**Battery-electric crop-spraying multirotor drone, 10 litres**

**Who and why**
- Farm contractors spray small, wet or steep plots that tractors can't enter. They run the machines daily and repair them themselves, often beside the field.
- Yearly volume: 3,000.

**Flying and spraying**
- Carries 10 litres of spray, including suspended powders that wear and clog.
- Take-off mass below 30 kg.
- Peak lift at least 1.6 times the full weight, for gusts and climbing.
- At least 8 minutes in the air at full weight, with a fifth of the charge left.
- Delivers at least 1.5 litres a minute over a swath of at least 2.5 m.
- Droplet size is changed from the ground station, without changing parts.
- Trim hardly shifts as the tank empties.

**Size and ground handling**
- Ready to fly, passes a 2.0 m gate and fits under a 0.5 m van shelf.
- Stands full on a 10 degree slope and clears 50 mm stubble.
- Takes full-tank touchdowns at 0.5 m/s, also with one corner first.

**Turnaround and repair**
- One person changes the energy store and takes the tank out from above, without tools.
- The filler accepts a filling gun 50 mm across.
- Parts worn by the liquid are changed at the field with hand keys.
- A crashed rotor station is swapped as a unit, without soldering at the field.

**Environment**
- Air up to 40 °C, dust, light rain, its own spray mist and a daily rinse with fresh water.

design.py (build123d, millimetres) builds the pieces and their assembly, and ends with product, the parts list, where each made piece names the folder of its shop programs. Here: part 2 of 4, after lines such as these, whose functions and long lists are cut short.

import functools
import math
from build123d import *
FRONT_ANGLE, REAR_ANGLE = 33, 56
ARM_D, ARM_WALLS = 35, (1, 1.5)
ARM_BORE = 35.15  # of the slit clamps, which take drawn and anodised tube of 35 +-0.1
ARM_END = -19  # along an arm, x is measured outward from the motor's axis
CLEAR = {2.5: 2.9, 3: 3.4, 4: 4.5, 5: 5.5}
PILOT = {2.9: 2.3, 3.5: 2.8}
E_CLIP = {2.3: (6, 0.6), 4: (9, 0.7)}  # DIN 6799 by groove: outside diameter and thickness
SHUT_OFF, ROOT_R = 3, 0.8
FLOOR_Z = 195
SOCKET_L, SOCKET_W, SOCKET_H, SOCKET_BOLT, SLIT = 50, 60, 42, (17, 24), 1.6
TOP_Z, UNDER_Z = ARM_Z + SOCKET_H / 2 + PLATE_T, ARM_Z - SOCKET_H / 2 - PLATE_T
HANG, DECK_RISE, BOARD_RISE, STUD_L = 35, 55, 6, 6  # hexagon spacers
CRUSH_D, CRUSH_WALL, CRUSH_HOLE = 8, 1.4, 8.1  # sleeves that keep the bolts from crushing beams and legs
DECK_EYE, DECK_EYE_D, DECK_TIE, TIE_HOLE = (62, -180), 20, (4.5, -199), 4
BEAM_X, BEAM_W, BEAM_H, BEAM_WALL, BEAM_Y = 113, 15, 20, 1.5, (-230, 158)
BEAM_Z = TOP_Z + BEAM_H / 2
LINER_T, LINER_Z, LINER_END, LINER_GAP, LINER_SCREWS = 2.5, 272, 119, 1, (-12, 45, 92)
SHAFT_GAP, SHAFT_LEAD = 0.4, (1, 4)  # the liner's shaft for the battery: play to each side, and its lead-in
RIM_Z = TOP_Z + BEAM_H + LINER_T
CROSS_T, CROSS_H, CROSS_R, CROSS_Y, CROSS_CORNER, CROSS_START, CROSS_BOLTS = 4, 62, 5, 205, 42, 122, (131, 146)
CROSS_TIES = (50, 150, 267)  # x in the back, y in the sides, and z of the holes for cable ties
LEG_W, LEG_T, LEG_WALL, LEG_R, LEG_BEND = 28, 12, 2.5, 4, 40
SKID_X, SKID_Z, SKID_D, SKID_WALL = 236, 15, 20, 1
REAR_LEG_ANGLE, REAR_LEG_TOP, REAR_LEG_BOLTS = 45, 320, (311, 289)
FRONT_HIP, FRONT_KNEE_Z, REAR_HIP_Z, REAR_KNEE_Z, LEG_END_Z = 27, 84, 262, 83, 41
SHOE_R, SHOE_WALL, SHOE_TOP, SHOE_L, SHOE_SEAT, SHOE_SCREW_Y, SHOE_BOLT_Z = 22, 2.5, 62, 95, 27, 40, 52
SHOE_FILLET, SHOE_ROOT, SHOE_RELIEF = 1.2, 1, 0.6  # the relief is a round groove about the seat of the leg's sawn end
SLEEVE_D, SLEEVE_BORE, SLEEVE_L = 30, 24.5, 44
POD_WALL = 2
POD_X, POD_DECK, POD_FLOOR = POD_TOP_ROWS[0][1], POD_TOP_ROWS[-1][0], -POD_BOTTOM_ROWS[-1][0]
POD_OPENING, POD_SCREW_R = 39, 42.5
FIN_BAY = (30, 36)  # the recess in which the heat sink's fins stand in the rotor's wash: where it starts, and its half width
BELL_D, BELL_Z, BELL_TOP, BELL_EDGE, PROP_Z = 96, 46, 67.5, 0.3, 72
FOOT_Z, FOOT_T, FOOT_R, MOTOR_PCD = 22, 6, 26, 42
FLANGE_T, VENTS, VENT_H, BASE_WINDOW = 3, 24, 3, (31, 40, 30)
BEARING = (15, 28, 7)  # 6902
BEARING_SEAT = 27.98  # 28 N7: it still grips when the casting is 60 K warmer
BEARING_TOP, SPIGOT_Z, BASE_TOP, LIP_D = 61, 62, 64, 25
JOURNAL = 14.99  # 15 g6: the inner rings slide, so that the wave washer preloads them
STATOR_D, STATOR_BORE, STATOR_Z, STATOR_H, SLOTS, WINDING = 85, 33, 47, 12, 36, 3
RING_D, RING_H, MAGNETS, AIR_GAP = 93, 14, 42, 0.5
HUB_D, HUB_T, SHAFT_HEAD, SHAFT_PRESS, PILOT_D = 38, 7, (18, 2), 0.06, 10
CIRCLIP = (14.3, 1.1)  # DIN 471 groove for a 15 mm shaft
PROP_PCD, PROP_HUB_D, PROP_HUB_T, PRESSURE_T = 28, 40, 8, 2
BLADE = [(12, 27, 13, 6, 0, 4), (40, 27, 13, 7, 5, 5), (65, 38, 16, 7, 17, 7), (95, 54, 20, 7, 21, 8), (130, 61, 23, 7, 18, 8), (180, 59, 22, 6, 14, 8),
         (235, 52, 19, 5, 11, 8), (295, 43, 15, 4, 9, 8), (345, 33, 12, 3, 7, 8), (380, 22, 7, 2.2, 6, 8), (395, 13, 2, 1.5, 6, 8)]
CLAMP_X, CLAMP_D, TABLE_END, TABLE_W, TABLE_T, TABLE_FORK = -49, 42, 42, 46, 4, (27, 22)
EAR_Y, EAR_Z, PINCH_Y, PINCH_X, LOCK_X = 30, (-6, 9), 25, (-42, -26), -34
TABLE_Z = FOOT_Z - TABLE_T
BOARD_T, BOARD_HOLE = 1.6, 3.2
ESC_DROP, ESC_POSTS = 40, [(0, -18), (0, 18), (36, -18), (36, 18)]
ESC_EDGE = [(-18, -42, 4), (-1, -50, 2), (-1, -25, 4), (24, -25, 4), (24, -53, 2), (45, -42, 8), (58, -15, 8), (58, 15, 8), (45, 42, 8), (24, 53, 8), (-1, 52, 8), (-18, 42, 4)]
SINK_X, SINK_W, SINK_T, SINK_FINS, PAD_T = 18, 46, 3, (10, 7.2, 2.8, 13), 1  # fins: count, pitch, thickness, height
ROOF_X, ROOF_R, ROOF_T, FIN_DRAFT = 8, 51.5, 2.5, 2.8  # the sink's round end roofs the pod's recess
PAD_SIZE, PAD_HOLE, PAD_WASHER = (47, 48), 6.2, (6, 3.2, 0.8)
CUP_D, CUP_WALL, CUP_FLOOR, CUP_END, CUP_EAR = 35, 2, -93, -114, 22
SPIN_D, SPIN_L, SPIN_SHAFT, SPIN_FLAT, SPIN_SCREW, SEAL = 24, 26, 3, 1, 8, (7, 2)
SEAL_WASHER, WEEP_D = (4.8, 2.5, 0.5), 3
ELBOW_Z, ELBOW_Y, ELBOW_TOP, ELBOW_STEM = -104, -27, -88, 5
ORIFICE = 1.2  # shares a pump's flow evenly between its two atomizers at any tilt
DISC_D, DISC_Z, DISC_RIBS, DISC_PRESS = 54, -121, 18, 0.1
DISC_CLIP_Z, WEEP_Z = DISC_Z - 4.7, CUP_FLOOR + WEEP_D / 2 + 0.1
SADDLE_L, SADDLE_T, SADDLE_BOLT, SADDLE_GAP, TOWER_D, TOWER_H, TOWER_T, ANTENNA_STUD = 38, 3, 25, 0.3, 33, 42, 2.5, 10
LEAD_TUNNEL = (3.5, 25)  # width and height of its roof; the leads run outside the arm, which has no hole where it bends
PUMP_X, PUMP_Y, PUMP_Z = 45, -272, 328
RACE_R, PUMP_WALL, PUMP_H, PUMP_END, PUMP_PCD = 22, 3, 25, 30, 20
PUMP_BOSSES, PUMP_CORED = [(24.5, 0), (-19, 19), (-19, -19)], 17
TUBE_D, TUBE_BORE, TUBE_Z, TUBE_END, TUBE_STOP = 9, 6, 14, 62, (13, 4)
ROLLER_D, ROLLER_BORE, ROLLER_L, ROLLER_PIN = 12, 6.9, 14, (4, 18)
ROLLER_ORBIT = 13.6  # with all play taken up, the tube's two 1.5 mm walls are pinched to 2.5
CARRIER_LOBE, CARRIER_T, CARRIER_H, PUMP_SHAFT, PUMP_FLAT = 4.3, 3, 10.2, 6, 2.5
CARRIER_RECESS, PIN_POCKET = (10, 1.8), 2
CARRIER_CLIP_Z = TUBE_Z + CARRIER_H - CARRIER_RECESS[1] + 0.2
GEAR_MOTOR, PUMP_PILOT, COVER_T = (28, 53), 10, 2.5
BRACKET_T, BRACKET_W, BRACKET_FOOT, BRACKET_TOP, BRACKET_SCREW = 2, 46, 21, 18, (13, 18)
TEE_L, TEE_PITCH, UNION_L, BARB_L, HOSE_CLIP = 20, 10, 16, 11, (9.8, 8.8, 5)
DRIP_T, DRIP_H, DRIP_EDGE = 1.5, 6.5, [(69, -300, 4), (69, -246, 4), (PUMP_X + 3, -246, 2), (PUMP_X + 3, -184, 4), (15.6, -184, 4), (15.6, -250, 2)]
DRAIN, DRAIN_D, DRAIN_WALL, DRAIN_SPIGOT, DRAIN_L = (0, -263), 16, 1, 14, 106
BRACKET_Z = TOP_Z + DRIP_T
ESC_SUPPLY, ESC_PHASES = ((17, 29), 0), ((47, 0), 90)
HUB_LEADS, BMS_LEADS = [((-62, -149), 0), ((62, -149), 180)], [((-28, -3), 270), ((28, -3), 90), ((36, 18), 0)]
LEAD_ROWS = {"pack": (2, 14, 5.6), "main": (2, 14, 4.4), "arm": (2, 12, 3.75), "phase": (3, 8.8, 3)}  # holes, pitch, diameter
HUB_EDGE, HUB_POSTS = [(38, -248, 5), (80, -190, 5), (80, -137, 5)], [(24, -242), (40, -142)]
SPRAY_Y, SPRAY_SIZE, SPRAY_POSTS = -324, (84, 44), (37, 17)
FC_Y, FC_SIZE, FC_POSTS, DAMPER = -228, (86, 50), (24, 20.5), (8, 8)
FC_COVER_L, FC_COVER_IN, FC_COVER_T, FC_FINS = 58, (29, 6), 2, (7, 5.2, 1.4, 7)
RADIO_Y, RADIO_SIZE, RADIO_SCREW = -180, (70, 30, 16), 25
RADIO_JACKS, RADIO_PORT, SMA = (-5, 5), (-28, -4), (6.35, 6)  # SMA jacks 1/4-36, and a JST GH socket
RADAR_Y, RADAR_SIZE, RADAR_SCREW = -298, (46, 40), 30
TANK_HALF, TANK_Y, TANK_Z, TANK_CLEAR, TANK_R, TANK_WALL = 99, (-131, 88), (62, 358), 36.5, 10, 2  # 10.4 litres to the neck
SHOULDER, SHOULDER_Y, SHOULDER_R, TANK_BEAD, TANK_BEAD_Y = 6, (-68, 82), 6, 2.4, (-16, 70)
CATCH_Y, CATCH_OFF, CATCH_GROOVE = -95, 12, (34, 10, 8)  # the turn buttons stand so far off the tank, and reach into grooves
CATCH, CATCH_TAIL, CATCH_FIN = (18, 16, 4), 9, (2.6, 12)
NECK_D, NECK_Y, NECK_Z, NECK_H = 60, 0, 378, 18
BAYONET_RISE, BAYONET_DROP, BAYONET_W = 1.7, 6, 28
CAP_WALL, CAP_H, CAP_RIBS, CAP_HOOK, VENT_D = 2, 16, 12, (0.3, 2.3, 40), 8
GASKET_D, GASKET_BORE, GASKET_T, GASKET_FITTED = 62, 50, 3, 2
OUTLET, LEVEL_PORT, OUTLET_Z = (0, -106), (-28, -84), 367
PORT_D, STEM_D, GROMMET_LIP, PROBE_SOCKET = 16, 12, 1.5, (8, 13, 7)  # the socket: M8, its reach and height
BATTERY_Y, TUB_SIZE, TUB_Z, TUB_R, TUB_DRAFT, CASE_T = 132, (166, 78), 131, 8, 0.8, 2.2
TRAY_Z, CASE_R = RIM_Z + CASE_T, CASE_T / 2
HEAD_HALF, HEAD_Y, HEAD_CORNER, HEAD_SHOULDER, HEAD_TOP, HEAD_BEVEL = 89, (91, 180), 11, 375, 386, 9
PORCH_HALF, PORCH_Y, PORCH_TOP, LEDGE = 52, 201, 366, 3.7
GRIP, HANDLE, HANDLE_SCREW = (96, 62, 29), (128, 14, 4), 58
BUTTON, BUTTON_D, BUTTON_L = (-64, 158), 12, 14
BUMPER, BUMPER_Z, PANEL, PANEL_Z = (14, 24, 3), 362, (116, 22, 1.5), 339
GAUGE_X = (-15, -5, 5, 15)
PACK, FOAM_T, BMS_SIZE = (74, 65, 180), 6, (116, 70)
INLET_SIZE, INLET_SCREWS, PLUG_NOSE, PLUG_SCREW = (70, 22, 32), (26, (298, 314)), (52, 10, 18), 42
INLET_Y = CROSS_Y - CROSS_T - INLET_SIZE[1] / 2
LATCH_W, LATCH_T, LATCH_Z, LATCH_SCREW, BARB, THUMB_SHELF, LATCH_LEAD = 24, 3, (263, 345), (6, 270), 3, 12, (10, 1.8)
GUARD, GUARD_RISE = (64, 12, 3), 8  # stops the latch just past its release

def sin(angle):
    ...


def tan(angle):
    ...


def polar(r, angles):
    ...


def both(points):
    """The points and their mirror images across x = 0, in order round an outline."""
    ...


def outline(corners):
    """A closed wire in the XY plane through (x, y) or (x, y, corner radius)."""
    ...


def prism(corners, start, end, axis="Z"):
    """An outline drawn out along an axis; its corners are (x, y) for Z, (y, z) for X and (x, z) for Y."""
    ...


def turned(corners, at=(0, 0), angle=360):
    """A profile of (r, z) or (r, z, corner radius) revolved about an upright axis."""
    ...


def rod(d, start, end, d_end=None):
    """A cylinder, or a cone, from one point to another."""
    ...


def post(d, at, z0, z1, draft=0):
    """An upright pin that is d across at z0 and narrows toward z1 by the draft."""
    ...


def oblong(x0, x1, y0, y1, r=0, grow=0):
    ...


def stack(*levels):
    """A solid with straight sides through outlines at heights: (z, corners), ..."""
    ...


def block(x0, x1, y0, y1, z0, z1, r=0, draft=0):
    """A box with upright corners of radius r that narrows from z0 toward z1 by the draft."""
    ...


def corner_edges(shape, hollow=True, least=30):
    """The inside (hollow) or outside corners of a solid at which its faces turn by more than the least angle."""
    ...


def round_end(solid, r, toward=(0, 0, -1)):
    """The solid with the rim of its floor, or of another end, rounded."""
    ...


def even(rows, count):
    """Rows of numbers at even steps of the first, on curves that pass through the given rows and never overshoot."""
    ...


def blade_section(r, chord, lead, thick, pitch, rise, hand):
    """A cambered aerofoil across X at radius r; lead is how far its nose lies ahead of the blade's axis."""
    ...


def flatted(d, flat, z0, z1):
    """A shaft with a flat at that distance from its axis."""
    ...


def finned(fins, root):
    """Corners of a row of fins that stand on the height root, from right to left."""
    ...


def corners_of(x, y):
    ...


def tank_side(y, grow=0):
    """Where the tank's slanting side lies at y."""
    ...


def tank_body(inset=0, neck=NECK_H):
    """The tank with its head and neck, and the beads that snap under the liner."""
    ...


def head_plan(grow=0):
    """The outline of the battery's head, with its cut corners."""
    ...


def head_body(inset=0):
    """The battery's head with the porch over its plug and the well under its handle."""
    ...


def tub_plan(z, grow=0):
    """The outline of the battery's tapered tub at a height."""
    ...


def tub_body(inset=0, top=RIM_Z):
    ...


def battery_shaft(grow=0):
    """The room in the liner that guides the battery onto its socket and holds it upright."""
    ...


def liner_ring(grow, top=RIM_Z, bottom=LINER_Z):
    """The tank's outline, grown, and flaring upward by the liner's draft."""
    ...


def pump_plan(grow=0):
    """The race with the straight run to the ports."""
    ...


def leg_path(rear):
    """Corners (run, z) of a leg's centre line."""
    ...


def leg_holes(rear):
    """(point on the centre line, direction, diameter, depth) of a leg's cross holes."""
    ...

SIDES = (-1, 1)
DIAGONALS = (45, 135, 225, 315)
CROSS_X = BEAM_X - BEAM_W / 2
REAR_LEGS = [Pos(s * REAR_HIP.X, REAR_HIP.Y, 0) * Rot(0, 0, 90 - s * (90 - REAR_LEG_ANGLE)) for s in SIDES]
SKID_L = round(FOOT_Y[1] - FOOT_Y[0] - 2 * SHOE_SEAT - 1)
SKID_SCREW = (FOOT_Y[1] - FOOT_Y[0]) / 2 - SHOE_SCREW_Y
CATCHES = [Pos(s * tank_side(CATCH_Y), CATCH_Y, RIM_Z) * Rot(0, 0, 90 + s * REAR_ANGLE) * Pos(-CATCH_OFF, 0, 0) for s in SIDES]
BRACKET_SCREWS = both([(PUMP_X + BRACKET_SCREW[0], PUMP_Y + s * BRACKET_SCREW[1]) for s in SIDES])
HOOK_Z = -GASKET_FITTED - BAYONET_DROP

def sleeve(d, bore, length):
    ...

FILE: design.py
def make_crossbeam():
    def face(inset):
        x, y, slip, r = CROSS_X - inset, CROSS_Y - inset, inset * tan(22.5), CROSS_R + CROSS_T - inset
        return both([(x, CROSS_START), (x, CROSS_Y - CROSS_CORNER - slip, r), (CROSS_X - CROSS_CORNER - slip, y, r)])
    with BuildPart() as beam:
        with BuildSketch(Plane.XY.offset(RIM_Z)):
            add(Face(outline(face(0) + face(CROSS_T)[::-1])))
        extrude(amount=-CROSS_H)
        add([rod(CLEAR[4], (-BEAM_X, y, BEAM_Z), (BEAM_X, y, BEAM_Z)) for y in CROSS_BOLTS], mode=Mode.SUBTRACT)
        add(rod(TIE_HOLE, (-BEAM_X, *CROSS_TIES[1:]), (BEAM_X, *CROSS_TIES[1:])), mode=Mode.SUBTRACT)
        add([leg * rod(CLEAR[5], (0, 0, z), (-LEG_T, 0, z)) for leg in REAR_LEGS for z in REAR_LEG_BOLTS], mode=Mode.SUBTRACT)
        with BuildSketch(Plane.XZ.offset(-CROSS_Y)):
            with Locations(*both([(INLET_SCREWS[0], z) for z in INLET_SCREWS[1]])):
                Circle(CLEAR[4] / 2)
            with Locations(*both([LATCH_SCREW])):
                Circle(CLEAR[3] / 2)
            with Locations(*both([CROSS_TIES[::2]])):
                Circle(TIE_HOLE / 2)
        extrude(amount=CROSS_T, mode=Mode.SUBTRACT)
    return beam.part


def make_bay_liner():
    edge, wall = BEAM_X + 6, SHAFT_GAP + LINER_T
    with BuildPart() as liner:
        add([liner_ring(LINER_T), stack(tub_plan(LINER_Z, wall), tub_plan(RIM_Z, wall))])
        fillet(corner_edges(liner.part), LINER_T / 2)
        # A flange on each side beam, and a lug for each of the tank's catches.
        with BuildSketch(Plane.XY.offset(RIM_Z)):
            add(Face(outline(oblong(-edge, edge, LINER_SCREWS[0] - 8, LINER_END))))
            add([Face(outline([(s * x, y) for x, y in ((edge, 0), (edge, SHOULDER_Y[0]), (tank_side(SHOULDER_Y[0]), SHOULDER_Y[0]), (TANK_HALF - TANK_R, 0))][::-s])) for s in SIDES])
        extrude(amount=-LINER_T)
        add([place * block(-CATCH_TAIL, CATCH_OFF + 5, -CATCH[1], CATCH[1], 0, -LINER_T, 6) for place in CATCHES])
        fillet([e for e in corner_edges(liner.part) if abs(e.center().Z + LINER_T - RIM_Z) < 0.01], 0.4 * LINER_T)
        add([liner_ring(0, RIM_Z + 1, LINER_Z - 1), battery_shaft()], mode=Mode.SUBTRACT)
        with Locations(*both([(BEAM_X, y, RIM_Z) for y in LINER_SCREWS])):
            Hole(2, LINER_T)
        with Locations(*CATCHES):
            Hole(CLEAR[4] / 2, LINER_T)
    return liner.part


def make_tank_catch():
    """A turn button, its nose along +x; a disc spring keeps it where it is set."""
    reach, wide, thick = CATCH
    with BuildPart() as catch:
        with BuildSketch():
            add(Face(outline([(-CATCH_TAIL, -wide / 2, 3), (reach, -wide / 2, 7), (reach, wide / 2, 7), (-CATCH_TAIL, wide / 2, 3)])))
        extrude(amount=thick, taper=1.5)
        add(block(0.5 - CATCH_TAIL, 0.5 + CATCH_FIN[0] - CATCH_TAIL, 2 - wide / 2, wide / 2 - 2, thick, thick + CATCH_FIN[1], 1, 1))
        Hole(2.1)
    return catch.part


# ---- Landing gear ----

def leg(rear):
    with BuildPart() as tube:
        with BuildLine(Plane.XZ) as path:
            FilletPolyline(leg_path(rear), radius=LEG_BEND)
        (x0, z0), (x1, z1) = leg_path(rear)[:2]
        with BuildSketch(Plane((x0, 0, z0), x_dir=(0, 1, 0), z_dir=(x1 - x0, 0, z1 - z0))):
            RectangleRounded(LEG_W, LEG_T, LEG_R)
            RectangleRounded(LEG_W - 2 * LEG_WALL, LEG_T - 2 * LEG_WALL, LEG_R - LEG_WALL, mode=Mode.SUBTRACT)
        sweep(path=path.wire())
        add([rod(d, Vector(p) - Vector(v) * LEG_T, Vector(p) + Vector(v) * (deep - LEG_T / 2)) for p, v, d, deep in leg_holes(rear)], mode=Mode.SUBTRACT)
    return tube.part


def make_front_leg():
    return leg(False)


def make_rear_leg():
    return leg(True)


def make_leg_sleeve():
    return sleeve(CRUSH_D, CRUSH_D - 2 * CRUSH_WALL, LEG_T - LEG_WALL)


def shoe_socket(angle, *levels):
    """A leg's outline, turned to its splay, through levels (z, how far outside the leg)."""
    return Rot(0, 0, angle) * stack(*((z, oblong(-LEG_T / 2, LEG_T / 2, -LEG_W / 2, LEG_W / 2, LEG_R, grow)) for z, grow in levels))


def shoe_pocket(angle):
    floor, wide = LEG_END_Z - SHOE_RELIEF, 2.5 * SHOE_RELIEF
    with BuildPart() as pocket:
        add(shoe_socket(angle, (floor, 0.03), (SHOE_TOP, 0.25)))
        add(shoe_socket(angle, (floor, SHOE_RELIEF - wide), (LEG_END_Z, -wide)), mode=Mode.SUBTRACT)
        fillet(pocket.edges().group_by(Axis.Z)[0], SHOE_RELIEF)
    return pocket.solid()


def shoe_bore():
    return round_end(rod(SKID_D + 0.06, (0, SHOE_SEAT - ROOT_R, SKID_Z), (0, SHOE_L, SKID_Z), SKID_D + 1.3), SHOE_FILLET, (0, -1, 0))


def shoe_moulding(angle):
    """An elbow of I section from the upright end of a leg to the skid, which leaves along +y."""
    half, bend_z = SKID_D / 2 + SHOE_WALL, SKID_Z + SHOE_R
    quarter = [(1.6, 3.8, SHOE_FILLET), (9.5, 4.1, ROOT_R), (9.5, 6.8, ROOT_R), (0, 7.1, 0)]
    section = both([(x, -y, r) for x, y, r in reversed(quarter)] + quarter)
    with BuildPart() as elbow:
        with BuildSketch(Plane.XY.offset(bend_z)):
            add(Face(outline(section)))
        revolve(axis=Axis((0, SHOE_R, bend_z), (1, 0, 0)), revolution_arc=90)
        add([prism(section, bend_z, bend_z + 1), Pos(0, 0, SKID_Z) * prism(section, SHOE_R, SHOE_R + 2, "Y")])
        # A collar joins the elbow to the leg's socket.
        add(prism(oblong(-11, 11, -8.5, 8.5, 3), bend_z, bend_z + 4) & prism(both([(0, bend_z + 0.4), (12, bend_z + 0.7), (12, bend_z + 3.2), (0, bend_z + 3.5)]), -9, 9, "Y")
            & prism(both([(0, -8.2), (12, -7.9), (12, 7.9), (0, 8.2)]), bend_z, bend_z + 4))
        add(shoe_socket(angle, (bend_z, SHOE_WALL), (SHOE_TOP, SHOE_WALL)) & prism(both([(0, bend_z + 0.4), (24, bend_z + 1), (24, SHOE_TOP)]), -24, 24, "Y"))
        add(Pos(0, 0, SKID_Z) * Rot(-90, 0, 0) * turned([(0, SHOE_R + 1), (half, SHOE_R + 1.8), (half, SHOE_L), (0, SHOE_L)]))
        fillet([e for e in corner_edges(elbow.part) if e.bounding_box().max.Z < bend_z + 1], SHOE_ROOT)
        fillet(corner_edges(elbow.part), ROOT_R)
        add([shoe_pocket(angle), shoe_bore()], mode=Mode.SUBTRACT)
    return elbow.part


def shoe(angle):
    with BuildPart() as elbow:
        add(shoe_moulding(angle))
        add(Rot(0, 0, angle) * rod(CLEAR[4], (-LEG_T, 0, SHOE_BOLT_Z), (LEG_T, 0, SHOE_BOLT_Z)), mode=Mode.SUBTRACT)
        add(rod(CLEAR[3], (-SKID_D, SHOE_SCREW_Y, SKID_Z), (SKID_D, SHOE_SCREW_Y, SKID_Z)), mode=Mode.SUBTRACT)
    return elbow.part


def make_front_right_shoe():
    return shoe(FRONT_ANGLE)


def make_front_left_shoe():
    return shoe(-FRONT_ANGLE)


def make_rear_right_shoe():
    return shoe(-REAR_LEG_ANGLE)


def make_rear_left_shoe():
    return shoe(REAR_LEG_ANGLE)


def make_skid():
    with BuildPart() as skid:
        with BuildSketch(Plane.XZ):
            Circle(SKID_D / 2)
            Circle(SKID_D / 2 - SKID_WALL, mode=Mode.SUBTRACT)
        extrude(amount=SKID_L / 2, both=True)
        add([rod(CLEAR[3], (-SKID_D, side * SKID_SCREW, 0), (SKID_D, side * SKID_SCREW, 0)) for side in SIDES], mode=Mode.SUBTRACT)
    return skid.part


def make_foot_sleeve():
    return sleeve(SLEEVE_D, SLEEVE_BORE, SLEEVE_L)


# ---- Lift motor ----

def mount_section():
    """The extruded outline of a motor mount: a ring under the table, with the pinch ears at one side."""
    ring, table = CLAMP_D / 2, TABLE_W / 2
    return [(-ring, -ring, 17), (ring - 1, -ring, 14), (ring - 1, EAR_Z[0], 0.5), (EAR_Y, EAR_Z[0], 1), (EAR_Y, EAR_Z[1], 2), (ring - 1, EAR_Z[1], 1), (13, TABLE_Z - 2, 1),
            (13, TABLE_Z, 0.9), (table, TABLE_Z, 0.5), (table, FOOT_Z, 0.5), (-table, FOOT_Z, 0.5), (-table, TABLE_Z, 0.5), (-13, TABLE_Z, 0.9), (-13, TABLE_Z - 2, 1), (-ring, 8, 12)]


def make_motor_mount():
    with BuildPart() as mount:
        with BuildSketch(Plane.YZ.offset(CLAMP_X)):
            add(Face(outline(mount_section())))
            Circle(ARM_BORE / 2, mode=Mode.SUBTRACT)
        extrude(amount=TABLE_END - CLAMP_X)
        chamfer(mount.faces().sort_by(Axis.X)[0].inner_wires()[0].edges(), 0.5)
        add(block(ARM_END, TABLE_END, -CLAMP_D, CLAMP_D, -CLAMP_D, TABLE_Z), mode=Mode.SUBTRACT)
        add(block(CLAMP_X, ARM_END, 0, CLAMP_D, -SLIT / 2, SLIT / 2), mode=Mode.SUBTRACT)
        with BuildSketch(Plane.XY.offset(TABLE_Z)):
            Circle(LIP_D / 2)
            add(Face(outline(oblong(TABLE_FORK[0], TABLE_END + 10, -TABLE_FORK[1] / 2, TABLE_FORK[1] / 2, 9))))
            with Locations(*polar(MOTOR_PCD / 2, DIAGONALS)):
                Circle(CLEAR[4] / 2)
            with Locations(*ESC_POSTS):
                Circle(1.5)
        extrude(amount=TABLE_T, mode=Mode.SUBTRACT)
        add([post(d, (x, PINCH_Y), 0, z) for x in PINCH_X for d, z in ((CLEAR[4], EAR_Z[0]), (4, EAR_Z[1]))], mode=Mode.SUBTRACT)
        add(post(3, (LOCK_X, 0), 0, -CLAMP_D), mode=Mode.SUBTRACT)
    return mount.part


def base_casting(stock=0):
    """The motor base without its drilled holes; stock is left on the foot, the bore and the stator's seat."""
    bore, seat, top, rim = BEARING_SEAT / 2, STATOR_BORE / 2, POD_DECK + FLANGE_T, BELL_D / 2
    if stock:
        tube = [(seat + stock + 0.45, STATOR_Z), (seat + stock, BASE_TOP + stock), (LIP_D / 2 - stock, BASE_TOP + stock), (bore - stock, FOOT_Z - stock)]
    else:
        tube = [(seat + 0.85, STATOR_Z), (seat - 0.02, STATOR_Z), (seat - 0.02, BASE_TOP - 0.5), (seat - 0.52, BASE_TOP), (LIP_D / 2, BASE_TOP),
                (LIP_D / 2, BEARING_TOP), (bore, BEARING_TOP), (bore, FOOT_Z + 0.5), (bore + 0.5, FOOT_Z)]
    with BuildPart() as base:
        add(turned([*tube, (FOOT_R - stock / 4, FOOT_Z - stock), (FOOT_R + (POD_DECK - FOOT_Z) / 4, POD_DECK, 0.8), (rim, POD_DECK), (rim - 0.1, top), (FOOT_R + 2, top, 1.5),
                    (FOOT_R - 1.5, FOOT_Z + FOOT_T, 1), (seat + 1.4, FOOT_Z + FOOT_T, 0.8)]))
        # The flange roofs the pod; its only window is the one that the phase leads fill.
        inner, outer, span = BASE_WINDOW
        add(Rot(0, 0, -span / 2) * turned(oblong(inner, outer, POD_DECK - 1, top + 1), angle=span), mode=Mode.SUBTRACT)
        with BuildSketch(Plane.XY.offset(top)):
            with PolarLocations(rim - 1.4, VENTS, 180 / VENTS):
                RectangleRounded(2.4, 5.5, 0.8)
        extrude(amount=VENT_H, taper=2)
    return base.part


def make_motor_base():
    with BuildPart() as base:
        add(base_casting())
        add([post(4, spot, FOOT_Z, FOOT_Z + FOOT_T + 1) for spot in polar(MOTOR_PCD / 2, DIAGONALS)], mode=Mode.SUBTRACT)
        add([post(3, spot, POD_DECK, POD_DECK + FLANGE_T) for spot in polar(POD_SCREW_R, DIAGONALS)], mode=Mode.SUBTRACT)
        add([post(3.2, spot, FOOT_Z, FOOT_Z + 3) for spot in ESC_POSTS[:2]], mode=Mode.SUBTRACT)  # two spacers' studs reach in here
    return base.part


def bell_casting(stock=0):
    """The rotor's bell without its tapped holes; stock is left on the bores, the skirt and the propeller seat."""
    rim, ring, bore, under = BELL_D / 2, RING_D / 2 + 0.03, BEARING[0] / 2, PROP_Z - HUB_T
    if stock:
        hub = [(bore - stock - 0.5, PROP_Z + stock), (bore - stock, SPIGOT_Z - stock)]
        skirt = [(ring - 1.2, BELL_Z + RING_H), (ring - stock, BELL_Z - stock), (rim + stock + 0.5, BELL_Z - stock), (rim + stock, BELL_TOP - 1.5), (rim - 1.5, BELL_TOP)]
    else:
        head, floor = SHAFT_HEAD[0] / 2 + 0.1, PROP_Z - SHAFT_HEAD[1]
        hub = [(head, PROP_Z), (head, floor), (bore + 0.4, floor), (bore, floor - 0.4), (bore, SPIGOT_Z)]
        skirt = [(ring - 1.2, BELL_Z + RING_H), (ring, BELL_Z + RING_H), (ring, BELL_Z + BELL_EDGE), (ring + BELL_EDGE, BELL_Z),
                 (rim - BELL_EDGE, BELL_Z), (rim, BELL_Z + BELL_EDGE), (rim, BELL_TOP - 1.2), (rim - 1.5, BELL_TOP)]
    with BuildPart() as bell:
        add(turned([*hub, (9.5 - stock / 6, SPIGOT_Z - stock), (10, under, 0.8), (ring - 1.5, under, 1), *skirt, (HUB_D / 2 + 0.4, BELL_TOP + 0.5, 1), (HUB_D / 2 - stock / 10, PROP_Z + stock)]))
    return bell.part


def make_motor_bell():
    with BuildPart() as bell:
        add(bell_casting())
        with Locations(Plane.XY.offset(PROP_Z)):
            with PolarLocations(PROP_PCD / 2, 4, 45):
                Hole(2, HUB_T)
    return bell.part


def make_motor_shaft():
    r, press, head, seat = JOURNAL / 2, (BEARING[0] + SHAFT_PRESS) / 2, SHAFT_HEAD[0] / 2, PROP_Z - SHAFT_HEAD[1]
    pilot, top, groove = PILOT_D / 2 - 0.03, PROP_Z + PROP_HUB_T + PRESSURE_T, FOOT_Z + 0.1
    with BuildPart() as shaft:
        with BuildSketch(Plane.XZ):
            Polygon((0, TABLE_Z), (r - 0.5, TABLE_Z), (r, TABLE_Z + 0.5), (r, groove - CIRCLIP[1]), (CIRCLIP[0] / 2, groove - CIRCLIP[1]), (CIRCLIP[0] / 2, groove), (r, groove),
                    (r, SPIGOT_Z), (press, SPIGOT_Z + 0.5), (press, seat), (head, seat), (head, PROP_Z - 0.2), (pilot, PROP_Z - 0.2), (pilot, top - 0.8),
                    (pilot - 0.8, top), (0, top), align=None)
        revolve(axis=Axis.Z)
    return shaft.part


def make_bearing_spacer():
    return sleeve(BEARING[1] - 0.1, LIP_D, BEARING_TOP - FOOT_Z - 2 * BEARING[2])


def wave_washer(d, bore, thick, free):
    """Three waves, at their free height."""
    rise, run = (free - thick) / 2, bore / 5
    line = [(-d / 2, -rise), (-run, -rise), (run, rise), (d / 2, rise)]
    ramp = prism([(y, z - thick / 2) for y, z in line] + [(y, z + thick / 2) for y, z in reversed(line)], 0, d, "X")
    ramp &= Rot(0, 0, -30) * turned(oblong(bore / 2, d / 2, -free, free), angle=60)
    with BuildPart() as washer:
        with PolarLocations(0, 3):
            add([ramp, Rot(0, 0, 60) * ramp.mirror(Plane.XY)])
    return washer.part


def disc_spring(d, bore, thick, free):
    """A shallow cone with its rim down, at its free height."""
    with BuildPart() as spring:
        with BuildSketch(Plane.XZ):
            add(Face(outline([(bore / 2, free / 2 - thick), (d / 2, -free / 2), (d / 2, thick - free / 2), (bore / 2, free / 2)])))
        revolve(axis=Axis.Z)
    return spring.part


def e_clip(groove):
    d, thick = E_CLIP[groove]
    with BuildPart() as clip:
        with BuildSketch():
            Circle(d / 2)
            Circle(groove / 2, mode=Mode.SUBTRACT)
            with Locations((d / 2, 0)):
                Rectangle(d, 0.85 * groove, mode=Mode.SUBTRACT)
        extrude(amount=thick)
    return clip.part


def clip_groove(groove, z):
    d, thick = E_CLIP[groove]
    return turned(oblong(groove / 2, d / 2, z, z + thick + 0.05))


def make_circlip():
    with BuildPart() as clip:
        with BuildSketch():
            Circle(9.5)
            Circle(CIRCLIP[0] / 2, mode=Mode.SUBTRACT)
            with Locations((8, 0)):
                Rectangle(6, 2, mode=Mode.SUBTRACT)
        extrude(amount=1)
    return clip.part


def make_stator():
    with BuildPart() as stator:
        with BuildSketch():
            Circle(STATOR_D / 2)
            with PolarLocations(STATOR_D / 2 - 6, SLOTS, 180 / SLOTS):
                Rectangle(14, 1.6, mode=Mode.SUBTRACT)
            Circle(STATOR_BORE / 2, mode=Mode.SUBTRACT)
            with PolarLocations(22.5, 12):
                Circle(3.2, mode=Mode.SUBTRACT)
        extrude(amount=STATOR_H)
        with BuildSketch(Plane.XY.offset(-WINDING)):
            with PolarLocations(STATOR_D / 2 - 7.5, SLOTS):
                Rectangle(10, 4.9)
        extrude(amount=STATOR_H + 2 * WINDING)
    return stator.part


def make_magnet_ring():
    with BuildPart() as ring:
        with BuildSketch():
            Circle(RING_D / 2)
            Circle(RING_D / 2 - 1.5, mode=Mode.SUBTRACT)
            with PolarLocations(STATOR_D / 2 + AIR_GAP + 1.2, MAGNETS):
                Rectangle(2.4, 5.2)
        extrude(amount=RING_H)
    return ring.part


def propeller(hand):
    blade = Solid.make_loft([blade_section(*row, hand) for row in even(BLADE, 24)])
    with BuildPart() as prop:
        Cylinder(PROP_HUB_D / 2, PROP_HUB_T, align=(Align.CENTER, Align.CENTER, Align.MIN))
        add([blade, Rot(0, 0, 180) * blade])
        Hole(PILOT_D / 2)
        with PolarLocations(PROP_PCD / 2, 4, 45):
            Hole(2.1)
    return prop.part


def make_pressure_plate():
    with BuildPart() as plate:
        with BuildSketch():
            Circle(PROP_HUB_D / 2)
            Circle(PILOT_D / 2 + 0.1, mode=Mode.SUBTRACT)
            with PolarLocations(PROP_PCD / 2, 4, 45):
                Circle(CLEAR[4] / 2, mode=Mode.SUBTRACT)
        extrude(amount=PRESSURE_T)
    return plate.part


# ---- Boards and their coolers ----

def board(corners, holes, thick=BOARD_T, d=BOARD_HOLE, **leads):
    with BuildPart() as plate:
        with BuildSketch():
            add(Face(outline(corners)))
            if holes:
                with Locations(*holes):
                    Circle(d / 2, mode=Mode.SUBTRACT)
            for kind, rows in leads.items():
                count, pitch, size = LEAD_ROWS[kind]
                with Locations(*[Location(middle, angle) for middle, angle in rows]):
                    with GridLocations(pitch, 0, count, 1):
                        Circle(size / 2, mode=Mode.SUBTRACT)
        extrude(amount=thick)
    return plate.part


def centred(size, r):
    return oblong(-size[0] / 2, size[0] / 2, -size[1] / 2, size[1] / 2, r)


def make_speed_controller():
    return board(ESC_EDGE, ESC_POSTS, arm=[ESC_SUPPLY], phase=[ESC_PHASES])


def make_main_hub():
    return board(both(HUB_EDGE), both(HUB_POSTS), main=HUB_LEADS)


def make_spray_hub():
    return board(centred(SPRAY_SIZE, 3), corners_of(*SPRAY_POSTS))


def make_flight_controller():
    return board(centred(FC_SIZE, 3), corners_of(*FC_POSTS))


def make_battery_board():
    return board(centred(BMS_SIZE, 3), [], pack=BMS_LEADS)


def sink_casting():
    """A plate under the bridge, stepped clear of the phase leads, with its fins outside the pod."""
    count, pitch, thick, high = SINK_FINS
    (start, half), root = FIN_BAY, SINK_T + ROOF_T
    with BuildPart() as sink:
        add(block(start - POD_WALL, 3 * ROOF_R, -half - POD_WALL, half + POD_WALL, SINK_T, root, 3, 4))
        for y in (pitch * (k - (count - 1) / 2) for k in range(count)):
            behind_screw = [x + 5 for x, post_y in ESC_POSTS[2:] if abs(y - post_y) < thick]
            add(block(max([start + 1, *behind_screw]), 2 * ROOF_R, y - thick / 2, y + thick / 2, root, root + high, 1.2, FIN_DRAFT))
        fillet([e for wire in max(sink.faces().group_by(Axis.Z)[2], key=lambda face: face.area).inner_wires() for e in wire.edges()], 0.6)
        add(post(2 * ROOF_R, (ROOF_X, 0), SINK_T, root + high + 1, FIN_DRAFT), mode=Mode.INTERSECT)
        add(block(SINK_X - SINK_W / 2, SINK_X + SINK_W / 2, -SINK_W / 2, SINK_W / 2, SINK_T, 0, 3, 4))
    return sink.part


def make_heat_sink():
    with BuildPart() as sink:
        add(sink_casting())
        with Locations(*ESC_POSTS):
            Hole(CLEAR[3] / 2)
    return sink.part


def pad_edge():
    return [(SINK_X + x, y, r) for x, y, r in centred(PAD_SIZE, 3)]


def make_thermal_pad():
    return board(pad_edge(), ESC_POSTS, PAD_T, PAD_HOLE)


def cover_section():
    half, inside, high, t = FC_SIZE[1] / 2, FC_COVER_IN[0] / 2, FC_COVER_IN[1], FC_COVER_T
    right = [(inside, high, 0.5), (inside, 0, 0.5), (half, 0, 0.5), (half, t, 0.5), (inside + t + 0.5, t, 0.5), (inside + t + 0.5, high + t, 0.5)]
    return [*right, *finned(FC_FINS, high + t), *[(-y, z, r) for y, z, r in reversed(right)]]


def make_controller_cover():
    with BuildPart() as cover:
        with BuildSketch(Plane.YZ):
            add(Face(outline(cover_section())))
        extrude(amount=FC_COVER_L / 2, both=True)
        with Locations(*corners_of(*FC_POSTS)):
            Hole(CLEAR[3] / 2)
    return cover.part


# ---- Atomizer ----

def atomizer_moulding():
    outer = lambda z: CUP_D / 2 - (POD_FLOOR - z) * tan(1)
    under = CUP_FLOOR - 3
    with BuildPart() as cup:
        with BuildSketch(Plane.XY.offset(POD_FLOOR)):
            SlotCenterToCenter(2 * CUP_EAR, 9)
        extrude(amount=-2.5)
        add([block(-CUP_EAR, CUP_EAR, -1, 1, POD_FLOOR, POD_FLOOR - 8, 0, 1), *(post(6.2, spot, POD_FLOOR, POD_FLOOR - 9, 1) for spot in both([(CUP_EAR, 0)]))])
        fillet(corner_edges(cup.part), ROOT_R)
        add(post(CUP_D, (0, 0), POD_FLOOR, CUP_END, 1))
        # The motor's room; under its floor the wet chamber, with a tube that keeps the shaft dry.
        add(round_end(post(CUP_D - 2 * CUP_WALL, (0, 0), POD_FLOOR, CUP_FLOOR, 1), CUP_WALL / 2), mode=Mode.SUBTRACT)
        add(turned([(4.4, CUP_END), (outer(CUP_END) - CUP_WALL + 0.2, CUP_END), (outer(CUP_END) - CUP_WALL - 0.1, under, 0.8), (4.9, under, 0.6)]), mode=Mode.SUBTRACT)
        add([post(SEAL[0], (0, 0), CUP_FLOOR, CUP_FLOOR - SEAL[1]), post(SPIN_SHAFT + 1.8, (0, 0), CUP_END, CUP_FLOOR, 0.7)], mode=Mode.SUBTRACT)
        add([post(CLEAR[2.5], spot, CUP_FLOOR, under) for spot in both([(SPIN_SCREW, 0)])], mode=Mode.SUBTRACT)
        add([post(PILOT[2.9], spot, POD_FLOOR, POD_FLOOR - 9) for spot in both([(CUP_EAR, 0)])], mode=Mode.SUBTRACT)
    return cup.part

def make_atomizer_housing():
    with BuildPart() as cup:
        add(atomizer_moulding())
        add(rod(ELBOW_STEM, (0, -10, ELBOW_Z), (0, -CUP_D, ELBOW_Z)), mode=Mode.SUBTRACT)
        add(rod(WEEP_D, (0, SPIN_D / 2, WEEP_Z), (0, CUP_D, WEEP_Z)), mode=Mode.SUBTRACT)  # drains the motor's room
    return cup.part


def make_spray_disc():
    rim, shelf = DISC_D / 2, DISC_Z + 3
    with BuildPart() as disc:
        add(turned([(0, DISC_Z - 4), (3.4, DISC_Z - 4), (3.6, DISC_Z - 2), (11, DISC_Z - 2, 4), (17, shelf - 2, 2), (rim, shelf - 2), (rim, shelf), (16.5, shelf, 4),
                    (10.5, DISC_Z, 2), (3.6, DISC_Z, 0.6), (3.4, DISC_Z + 5), (0, DISC_Z + 5)]))
        # Each rib ends in a notch that cuts the stream.
        rib = prism([(18, shelf - 1), (rim - 0.5, shelf - 1), (rim - 0.5, shelf + 1.4), (rim - 2, shelf + 1.4), (rim - 2, shelf + 2.8), (18, shelf + 2.8)], -0.6, 0.6, "Y")
        with PolarLocations(0, DISC_RIBS):
            add(rib)
        add(flatted(SPIN_SHAFT - DISC_PRESS, SPIN_FLAT - DISC_PRESS / 2, DISC_Z - 5, DISC_Z + 6), mode=Mode.SUBTRACT)
    return disc.part


def make_atomizer_motor():
    with BuildPart() as motor:
        add(turned([(SPIN_SHAFT / 2 + 0.03, 0), (SPIN_D / 2, 0), (SPIN_D / 2, SPIN_L, 2), (0, SPIN_L), (0, SPIN_L - 4), (SPIN_SHAFT / 2 + 0.03, SPIN_L - 4)]))
        add([post(2.5, spot, 0, 5) for spot in both([(SPIN_SCREW, 0)])], mode=Mode.SUBTRACT)
    return motor.part


def make_atomizer_shaft():
    with BuildPart() as shaft:
        add([post(SPIN_SHAFT, (0, 0), DISC_Z + 5, CUP_FLOOR + SPIN_L - 4.1), flatted(SPIN_SHAFT, SPIN_FLAT, DISC_CLIP_Z - 1.3, DISC_Z + 5)])
        add(clip_groove(2.3, DISC_CLIP_Z), mode=Mode.SUBTRACT)
    return shaft.part


def make_elbow():
    with BuildPart() as elbow:
        add([post(10, (0, ELBOW_Y), ELBOW_Z - 4.5, ELBOW_TOP), rod(8, (0, ELBOW_Y, ELBOW_Z), (0, -16.7, ELBOW_Z)), rod(ELBOW_STEM - 0.06, (0, ELBOW_Y, ELBOW_Z), (0, -10, ELBOW_Z))])
        add(post(12, (0, ELBOW_Y), ELBOW_Z + 5, ELBOW_TOP - 3))  # the barrel of its anti-drip valve
        add([post(4, (0, ELBOW_Y), ELBOW_Z - 2.5, ELBOW_TOP), *(rod(d, (0, y, ELBOW_Z), (0, 0, ELBOW_Z)) for d, y in ((ORIFICE, ELBOW_Y), (3, ELBOW_Y + 4)))], mode=Mode.SUBTRACT)
    return elbow.part


# ---- Antennas ----

def lead_tunnel(grow=0):
    wide, high = LEAD_TUNNEL
    return block(-SADDLE_L, 0, -wide / 2 - grow, wide / 2 + grow, high + grow, 0, 0, -SHUT_OFF)


def saddle_room():
    """What a clamp half leaves free: the arm, the hollow of its tower and the way out for the lead."""
    return [rod(ARM_D, (-SADDLE_L, 0, 0), (SADDLE_L, 0, 0)), round_end(post(TOWER_D - 2 * TOWER_T, (0, 0), 0, TOWER_H - TOWER_T, 2), TOWER_T / 2, (0, 0, 1)), lead_tunnel()]


def make_antenna_clamp():
    with BuildPart() as clamp:
        add([rod(ARM_D + 2 * SADDLE_T, (-SADDLE_L, 0, 0), (SADDLE_L, 0, 0)), lead_tunnel(2)])
        add(block(-SADDLE_L / 2, SADDLE_L / 2, -ARM_D, ARM_D, SADDLE_GAP, ARM_D, 0, 1.5), mode=Mode.INTERSECT)
        add([post(TOWER_D, (0, 0), SADDLE_GAP, TOWER_H, 2), block(-7, 7, -SADDLE_BOLT - 5, SADDLE_BOLT + 5, SADDLE_GAP, 4, 4, 2)])
        add(saddle_room(), mode=Mode.SUBTRACT)
        Hole(ANTENNA_STUD / 2 + 0.1)
        with Locations((0, -SADDLE_BOLT), (0, SADDLE_BOLT)):
            Hole(CLEAR[3] / 2)
    return clamp.part


def antenna(d, high):
    with BuildPart() as radome:
        add(turned([(0, -9), (ANTENNA_STUD / 2, -9), (ANTENNA_STUD / 2, 0), (d / 2 + 1, 0), (d / 2 + 1, 6), (d / 2, 8), (d / 2 - 0.5, high, 3), (0, high)]))
    return radome.part


# ---- Pumps ----

def pump_ports():
    """Two slots that grip the tube where it leaves the housing."""
    mouth, grip, floor = TUBE_D / 2 + 0.1, TUBE_D / 2 - 0.2, TUBE_Z - TUBE_D / 2
    return [prism([(y - mouth, PUMP_H + 1), (y - grip, floor, grip - 0.1), (y + grip, floor, grip - 0.1), (y + mouth, PUMP_H + 1)], PUMP_END - 2 * PUMP_WALL, PUMP_END + 1, "X")
            for y in (TUBE_D / 2 - RACE_R, RACE_R - TUBE_D / 2)]


def pump_end():
    """All that lies inside the ports' wall, whose outer face leans for the mould to shut on."""
    return block(-PUMP_END, PUMP_END, -PUMP_END, PUMP_END, PUMP_H, 0, 0, SHUT_OFF)


def make_pump_housing():
    lean = (PUMP_H - PUMP_WALL) / 2 * tan(0.6)
    with BuildPart() as housing:
        add(stack((0, pump_plan(PUMP_WALL - 0.4)), (PUMP_H, pump_plan(PUMP_WALL))) & pump_end())
        add([post(6.4, spot, PUMP_H, 0, 0.6) for spot in PUMP_BOSSES[1:]])
        add(stack((PUMP_WALL, pump_plan(-lean)), (PUMP_H, pump_plan(lean))), mode=Mode.SUBTRACT)
        add(post(6.4, PUMP_BOSSES[0], PUMP_H, PUMP_WALL, -0.6))
        fillet(corner_edges(housing.part), PUMP_WALL / 2)
        add(pump_ports(), mode=Mode.SUBTRACT)
        Hole(PUMP_PILOT / 2 + 0.05)
        add([pin for spot in PUMP_BOSSES for pin in (post(PILOT[2.9], spot, PUMP_H, PUMP_CORED), post(3.2, spot, 0, PUMP_CORED, 1))], mode=Mode.SUBTRACT)
        with Locations(Plane.XY.offset(PUMP_WALL)):
            with PolarLocations(PUMP_PCD / 2, 2):
                CounterSinkHole(CLEAR[3] / 2, 3.36, counter_sink_angle=90)
    return housing.part


def make_pump_cover():
    half = TUBE_D / 2 - 0.15
    with BuildPart() as cover:
        with BuildSketch():
            add(Face(outline(pump_plan(PUMP_WALL))))
            with Locations(*PUMP_BOSSES):
                Circle(4)
                Circle(CLEAR[3] / 2, mode=Mode.SUBTRACT)
        extrude(amount=COVER_T)
        # Two tongues close the ports and hold the tube down.
        add([block(PUMP_END - PUMP_WALL + 0.4, PUMP_END - 0.6, y - half, y + half, 0, TUBE_Z + TUBE_D / 2 - 0.3 - PUMP_H, 0, 1.2) for y in (TUBE_D / 2 - RACE_R, RACE_R - TUBE_D / 2)])
    return cover.part


def make_roller_carrier():
    """One of two halves that shut the roller pins in; they slide on the shaft's flat, between its shoulder and a clip. The tube is laid in between the lobes."""
    wide, deep = CARRIER_RECESS
    with BuildPart() as carrier:
        with BuildSketch():
            add(Face(outline([(*corner, CARRIER_LOBE) for corner in polar(ROLLER_ORBIT + 2 * CARRIER_LOBE, (0, 120, 240))])))
        extrude(amount=CARRIER_T)
        add(post(wide + 3, (0, 0), CARRIER_T, CARRIER_H, 2))
        add(flatted(PUMP_SHAFT + 0.1, PUMP_FLAT + 0.05, -1, CARRIER_H + 1), mode=Mode.SUBTRACT)
        # The clip slides in from the side along this channel.
        with BuildSketch():
            SlotCenterPoint((-ROLLER_ORBIT, 0), (0, 0), wide)
        extrude(amount=deep, mode=Mode.SUBTRACT)
        add([post(ROLLER_PIN[0] + 0.1, spot, CARRIER_T, CARRIER_T - PIN_POCKET) for spot in polar(ROLLER_ORBIT, (0, 120, 240))], mode=Mode.SUBTRACT)
    return carrier.part


def make_roller():
    return sleeve(ROLLER_D, ROLLER_BORE, ROLLER_L)


def make_pump_bracket():
    t, axis = BRACKET_T, PUMP_Z - BRACKET_Z
    with BuildPart() as bracket:
        add(prism([(0, 0, 2 * t), (BRACKET_FOOT, 0), (BRACKET_FOOT, t), (t, t, t), (t, axis + BRACKET_TOP), (0, axis + BRACKET_TOP)], -BRACKET_W / 2, BRACKET_W / 2, "Y"))
        with BuildSketch(Plane.YZ):
            with Locations((0, axis)):
                Circle(PUMP_PILOT / 2 + 0.1)
                with PolarLocations(PUMP_PCD / 2, 2):
                    Circle(CLEAR[3] / 2)
        extrude(amount=t, mode=Mode.SUBTRACT)
        with Locations(*[(BRACKET_SCREW[0], side * BRACKET_SCREW[1]) for side in SIDES]):
            Hole(CLEAR[3] / 2)
    return bracket.part


def make_pump_motor():
    d, length = GEAR_MOTOR
    face, bore = -BRACKET_T, PUMP_SHAFT / 2 + 0.03
    with BuildPart() as motor:
        add(turned([(0, face - length), (d / 2 - 0.5, face - length, 2), (d / 2 - 0.5, face - 24), (d / 2, face - 24), (d / 2, face), (PUMP_PILOT / 2, face), (PUMP_PILOT / 2, 2), (bore, 2), (bore, -15), (0, -15)]))
        add([post(3, spot, face, face - 7) for spot in both([(PUMP_PCD / 2, 0)])], mode=Mode.SUBTRACT)
    return motor.part


def make_pump_shaft():
    shoulder = TUBE_Z - CARRIER_H + CARRIER_RECESS[1]
    with BuildPart() as shaft:
        add([post(PUMP_SHAFT, (0, 0), -14.9, shoulder), flatted(PUMP_SHAFT, PUMP_FLAT, shoulder, PUMP_H - 0.5)])
        add(clip_groove(4, CARRIER_CLIP_Z), mode=Mode.SUBTRACT)
    return shaft.part


def make_pump_tube():
    r = RACE_R - TUBE_D / 2
    with BuildPart() as tube:
        with BuildLine() as path:
            Line((TUBE_END, -r), (0, -r))
            ThreePointArc((0, -r), (-r, 0), (0, r))
            Line((0, r), (TUBE_END, r))
        with BuildSketch(Plane((TUBE_END, -r, 0), z_dir=(-1, 0, 0))):
            Circle(TUBE_D / 2)
            Circle(TUBE_BORE / 2, mode=Mode.SUBTRACT)
        sweep(path=path.wire())
        # Two stops outside the ports keep the rollers from drawing it through.
        with BuildSketch(Plane.YZ.offset(PUMP_END)):
            with Locations((-r, 0), (r, 0)):
                Circle(TUBE_STOP[0] / 2)
                Circle(TUBE_D / 2 - 0.5, mode=Mode.SUBTRACT)
        extrude(amount=TUBE_STOP[1])
    return tube.part


def make_hose_tee():
    """Y-shaped, so that both outlets lie over the drip tray."""
    outlets = [side * TEE_PITCH / 2 for side in SIDES]
    with BuildPart() as tee:
        add([rod(TUBE_BORE + 0.4, (0, -BARB_L, 0), (0, 0, 0)), prism(centred((TEE_PITCH + 11, 11), 5), 0, TEE_L, "Y")])
        add([rod(4, (0, -BARB_L, 0), (0, 4, 0)), prism(centred((TEE_PITCH + 5, 5), 2), 2, 6, "Y"), *(rod(4, (x, 4, 0), (x, TEE_L, 0)) for x in outlets)], mode=Mode.SUBTRACT)
    return tee.part


def make_hose_clip():
    d, bore, wide = HOSE_CLIP
    with BuildPart() as clip:
        with BuildSketch(Plane.XZ):
            Circle(d / 2)
            with Locations((0, d / 2)):
                RectangleRounded(3.5, 4.5, 0.8)
            Circle(bore / 2, mode=Mode.SUBTRACT)
        extrude(amount=wide / 2, both=True)
    return clip.part


def drip_room(inset=0):
    """The drip tray without its spigot, as a solid that lies so far inside it."""
    with BuildPart() as room:
        with BuildSketch(Plane.XY.offset(DRIP_H)):
            add(Face(outline(both(DRIP_EDGE))))
            if inset:
                offset(amount=-inset)
        extrude(amount=inset - DRIP_H, taper=2)
        fillet(room.edges().group_by(Axis.Z)[0], 1.5 * DRIP_T - inset)
    return room.part


def drain_bore(grow=0):
    return post(DRAIN_D - 2 * (DRAIN_WALL + 1.1 - grow), DRAIN, DRIP_T, -DRAIN_SPIGOT, 0.6)


def make_drip_tray():
    with BuildPart() as tray:
        add([drip_room(), post(DRAIN_D - 2 * DRAIN_WALL, DRAIN, 0, -DRAIN_SPIGOT, 0.6)])
        fillet(corner_edges(tray.part), DRIP_T / 2)
        add([drip_room(DRIP_T), drain_bore()], mode=Mode.SUBTRACT)
        with Locations(*BRACKET_SCREWS):
            Hole(CLEAR[3] / 2)
    return tray.part


def make_drain_tube():
    return sleeve(DRAIN_D, DRAIN_D - 2 * DRAIN_WALL, DRAIN_L)


def make_hose_union():
    with BuildPart() as union:
        add([rod(TUBE_BORE + 0.4, (0, -BARB_L, 0), (0, 0, 0)), rod(13, (0, 0, 0), (0, UNION_L, 0))])
        add(rod(4, (0, -UNION_L, 0), (0, UNION_L, 0)), mode=Mode.SUBTRACT)
    return union.part


# ---- Tank ----

def make_tank():
    with BuildPart() as tank:
        add(tank_body())
        add(tank_body(TANK_WALL), mode=Mode.SUBTRACT)
        add([post(PORT_D, spot, TANK_Z[1] - 6, TANK_Z[1] + 1) for spot in (OUTLET, LEVEL_PORT)], mode=Mode.SUBTRACT)
    return tank.part


def cap_sectors(corners):
    return [Rot(0, 0, a - CAP_HOOK[2] / 2) * turned(corners, angle=CAP_HOOK[2]) for a in (0, 180)]


def cap_windows():
    """The openings over the cap's two hooks, down to the ramps that draw it on."""
    tip, root = (NECK_D / 2 + v for v in CAP_HOOK[:2])
    low, high, half = HOOK_Z - 2, CAP_WALL + 1, root * sin(CAP_HOOK[2] / 2) + 0.1
    lean = (high - low) * tan(SHUT_OFF)
    window = Rot(0, 0, -90) * turned([(tip, low), (root, low), (root + 0.2, high), (tip - lean, high)], angle=180)
    window &= prism([(-half, HOOK_Z - 1.5), (-3, HOOK_Z), (half, HOOK_Z), (half + lean, high), (-half - lean, high)], 0, NECK_D, "X")
    return [window, Rot(0, 0, 180) * window]


def make_tank_cap():
    tip, r, skirt = NECK_D / 2 + CAP_HOOK[0], NECK_D / 2 + CAP_HOOK[1] - 0.2, CAP_WALL - CAP_H
    with BuildPart() as cap:
        add(turned([(VENT_D / 2, 0), (r, 0), (r + 0.14, skirt), (r + CAP_WALL + 0.3, skirt), (r + CAP_WALL, CAP_WALL, 1.5), (VENT_D / 2, CAP_WALL)]))
        with PolarLocations(0, CAP_RIBS):
            add(block(r + 1, r + CAP_WALL + 2, -1, 1, skirt, 0, 0, 1))
        add(cap_sectors([(tip, HOOK_Z), (tip, HOOK_Z - 2.8), (r + 0.5, HOOK_Z - 3.5), (r + 0.5, HOOK_Z)]))
        # Four ribs grip the gasket and end the quarter turn against the neck's lugs.
        along, across = (27.3, 30), (BAYONET_W / 2, BAYONET_W / 2 + 1.6)
        with PolarLocations(0, 2):
            add([block(*along, *across, 0, HOOK_Z, 0, 0.6), block(*across, *along, 0, HOOK_Z, 0, 0.6)])
        add(cap_windows(), mode=Mode.SUBTRACT)
    return cap.part


def make_cap_gasket():
    """Firm closed-cell EPDM foam, about 65 kPa at this squeeze: it lifts the cap's hooks against the lugs with 45 N."""
    return sleeve(GASKET_D, GASKET_BORE, GASKET_T)


def barb(d, z):
    """The profile of a stem that snaps through a hole in a wall whose underside is at z."""
    return [(d / 2 - 0.4, z - 3), (d / 2 + 0.4, z - 0.6), (d / 2 + 0.4, z - 0.05), (d / 2, z - 0.05)]


def make_cap_vent():
    with BuildPart() as vent:
        add(turned([(1, -3), *barb(VENT_D, 0), (VENT_D / 2, CAP_WALL), (7, CAP_WALL), (7, CAP_WALL + 3, 2), (1, CAP_WALL + 3)]))
    return vent.part


def make_tank_grommet():
    """Free, its 2.4 mm wall is a fifth thicker than the gap between stem and port."""
    bore, groove, lip = STEM_D / 2 - 0.2, PORT_D / 2 + 0.2, PORT_D / 2 + 2
    with BuildPart() as grommet:
        add(turned([(bore, -TANK_WALL - GROMMET_LIP), (groove, -TANK_WALL - GROMMET_LIP), (lip - 1, -TANK_WALL), (groove, -TANK_WALL), (groove, 0), (lip, 0), (lip, GROMMET_LIP, 0.6),
                    (bore, GROMMET_LIP)]))
    return grommet.part


def make_dip_tube():
    top, low = TANK_Z[1] + GROMMET_LIP, TANK_Z[0] + 6
    with BuildPart() as tube:
        add(turned([(0, low), (5.7, low), (5.7, low + 30), (4, low + 32), (4, top - 12), *barb(STEM_D, top - TANK_WALL - 2 * GROMMET_LIP), (STEM_D / 2, top), (0, top)]))
        add(block(-15, 15, -16, 9, top, OUTLET_Z + 7, 3))
        add([post(6, (0, 0), low, OUTLET_Z + 3.5), rod(5.5, (-10, 0, OUTLET_Z), (10, 0, OUTLET_Z)), *(rod(5, (x, 0, OUTLET_Z), (x, -16, OUTLET_Z)) for x in (-7, 7))], mode=Mode.SUBTRACT)
    return tube.part


def make_level_sensor():
    with BuildPart() as sensor:
        add(turned([(0, -270), (3, -270), (3, -12), *barb(STEM_D, -TANK_WALL - 2 * GROMMET_LIP), (STEM_D / 2, 0), (10, 0), (10, 14, 2), (0, 14)]))
        d, reach, z = PROBE_SOCKET
        add(rod(d, (0, 0, z), (0, -reach, z)))
    return sensor.part


# ---- Battery ----

def make_battery_tub():
    with BuildPart() as tub:
        with BuildSketch(Plane.XY.offset(RIM_Z)) as flange:
            add(Face(outline(head_plan())))
            add(Face(outline(oblong(-PORCH_HALF, PORCH_HALF, BATTERY_Y, PORCH_Y + LEDGE, 5))))
            fillet([v for v in flange.vertices() if math.dist((abs(v.X), v.Y), (PORCH_HALF, HEAD_Y[1])) < 0.1], CASE_R)
            with Locations((0, INLET_Y)):
                RectangleRounded(PLUG_NOSE[0] + 0.6, PLUG_NOSE[1] + 0.6, 2.3, mode=Mode.SUBTRACT)
            with Locations(*both([(PLUG_SCREW, INLET_Y)])):
                Circle(CLEAR[3] / 2, mode=Mode.SUBTRACT)
        extrude(amount=CASE_T)
        add(tub_body())
        fillet(corner_edges(tub.part), CASE_R)
        add(tub_body(CASE_T, TRAY_Z), mode=Mode.SUBTRACT)
    return tub.part


def lid_moulding():
    with BuildPart() as lid:
        add(head_body())
        add(head_body(CASE_T), mode=Mode.SUBTRACT)
        with Locations(*both([(HANDLE_SCREW, sum(HEAD_Y) / 2, HEAD_TOP)])):
            Hole(CLEAR[4] / 2, 10)
        with Locations((*BUTTON, HEAD_TOP)):
            Hole(BUTTON_D / 2, 2 * CASE_T)
    return lid.part


def make_battery_lid():
    with BuildPart() as lid:
        add(lid_moulding())
        add([rod(4, (x, HEAD_Y[0] - 1, PANEL_Z - 6), (x, HEAD_Y[0] + 5, PANEL_Z - 6)) for x in GAUGE_X], mode=Mode.SUBTRACT)
    return lid.part


def make_battery_handle():
    return board(centred(HANDLE, 4), both([(HANDLE_SCREW, 0)]), HANDLE[2], CLEAR[4])


def make_power_button():
    r = BUTTON_D / 2
    with BuildPart() as button:
        add(turned([(0, -BUTTON_L), (r - 0.4, -BUTTON_L), *barb(BUTTON_D, -CASE_T), (r, 0), (r + 1.5, 0), (r + 1, 1.5), (r - 1, 1.5), (r - 1, 1), (0, 1)]))
    return button.part


def make_battery_bumper():
    return board(centred(BUMPER, 3), [], BUMPER[2])


def make_gauge_window():
    return board(centred(PANEL, 4), [], PANEL[2])


def make_board_cushion():
    return board(centred(BMS_SIZE, 3), [], FOAM_T)


def latch_lead():
    """The bevel on the latch's top, which sheds the battery's ledge."""
    long, deep = LATCH_LEAD
    return prism([(LATCH_Z[1] - long, 0), (LATCH_Z[1] + long, -2 * deep), (LATCH_Z[1] + long + 1, 0)], -LATCH_W, LATCH_W, "X")


def make_battery_latch():
    """A leaf that lies on z = 0, up along y, with its barb on one face and a shelf for the thumb on the other."""
    hook = TRAY_Z + 0.2
    with BuildPart() as latch:
        with BuildSketch():
            add(Face(outline(oblong(-LATCH_W / 2, LATCH_W / 2, *LATCH_Z, 4))))
            with Locations(*both([LATCH_SCREW])):
                Circle(CLEAR[3] / 2, mode=Mode.SUBTRACT)
        extrude(amount=-LATCH_T)
        add(latch_lead(), mode=Mode.SUBTRACT)
        add([prism([(hook, 0), (hook + 9, 0), (hook + 1, BARB), (hook, BARB)], x - 1.2, x + 1.2, "X") for x in (-8, 0, 8)])
        add(block(1 - LATCH_W / 2, LATCH_W / 2 - 1, LATCH_Z[1] - 5, LATCH_Z[1] - 1.6, -LATCH_T, -LATCH_T - THUMB_SHELF, 1.2, 1.5))
    return latch.part


def make_latch_guard():
    return board(centred(GUARD, 4), both([(INLET_SCREWS[0], 0)]), GUARD[2], CLEAR[4])


def make_guard_sleeve():
    return sleeve(CRUSH_D, CRUSH_D - 2 * CRUSH_WALL, GUARD_RISE)


def make_battery_socket():
    x, y, high = INLET_SIZE[0] / 2, INLET_SIZE[1] / 2, INLET_SIZE[2]
    with BuildPart() as socket:
        add(block(-x, x, -y, y, RIM_Z - high, RIM_Z, 2))
        add(prism(centred((PLUG_NOSE[0] + 0.4, PLUG_NOSE[1] + 0.4), 2), TRAY_Z - PLUG_NOSE[2] - 0.5, RIM_Z), mode=Mode.SUBTRACT)
        chamfer(socket.faces().sort_by(Axis.Z)[-1].inner_wires()[0].edges(), 1.5)
        add([rod(4, (sx, y, z), (sx, y - 5.6, z)) for sx, z in both([(INLET_SCREWS[0], z) for z in INLET_SCREWS[1]])], mode=Mode.SUBTRACT)
    return socket.part


def make_battery_plug():
    with BuildPart() as plug:
        add([prism(centred((2 * PLUG_SCREW + 10, 14), 3), 0, 6), prism(centred(PLUG_NOSE, 2), -PLUG_NOSE[2], 0)])
        chamfer(plug.edges().group_by(Axis.Z)[0], 1)
        with Locations(*both([(PLUG_SCREW, 0)])):
            Hole(1.5)
    return plug.part


# ---- Other bought units and fasteners ----

def make_radio():
    with BuildPart() as radio:
        add(prism(centred(RADIO_SIZE, 2), 0, RADIO_SIZE[2]))
        chamfer(radio.edges().group_by(Axis.Z)[-1], 1)
        reach, z = RADIO_SIZE[0] / 2 + SMA[1], RADIO_SIZE[2] / 2
        add([rod(SMA[0], (-reach, y, z), (reach, y, z)) for y in RADIO_JACKS])
        with Locations((*RADIO_PORT, RADIO_SIZE[2])):
            Box(4.4, 9, 7, mode=Mode.SUBTRACT)
        add([post(3, spot, 0, 6) for spot in both([(RADIO_SCREW, 0)])], mode=Mode.SUBTRACT)
    return radio.part


def make_radar():
    with BuildPart() as radar:
        with BuildSketch():
            SlotCenterToCenter(2 * RADAR_SCREW, 10)
            with Locations(*both([(RADAR_SCREW, 0)])):
                Circle(CLEAR[3] / 2, mode=Mode.SUBTRACT)
        extrude(amount=-2)
        add(prism(centred(RADAR_SIZE, 4), FLOOR_Z - UNDER_Z + HANG, 0))
    return radar.part


def make_damper():
    with BuildPart() as damper:
        add(turned([(0, -5), (1.5, -5), (1.5, 0), (DAMPER[0] / 2, 0), (DAMPER[0] / 2, DAMPER[1]), (1.5, DAMPER[1]), (1.5, 2.5), (0, 2.5)]))
    return damper.part


def spacer(length):
    """A hexagon spacer M3 on z = 0, its stud below and its tapped hole above."""
    with BuildPart() as pillar:
        with BuildSketch():
            RegularPolygon(2.75, 6, major_radius=False)
        extrude(amount=length)
        add(post(3, (0, 0), 0, -STUD_L))
        add(post(3, (0, 0), length, max(length - 8, 1)), mode=Mode.SUBTRACT)
    return pillar.part
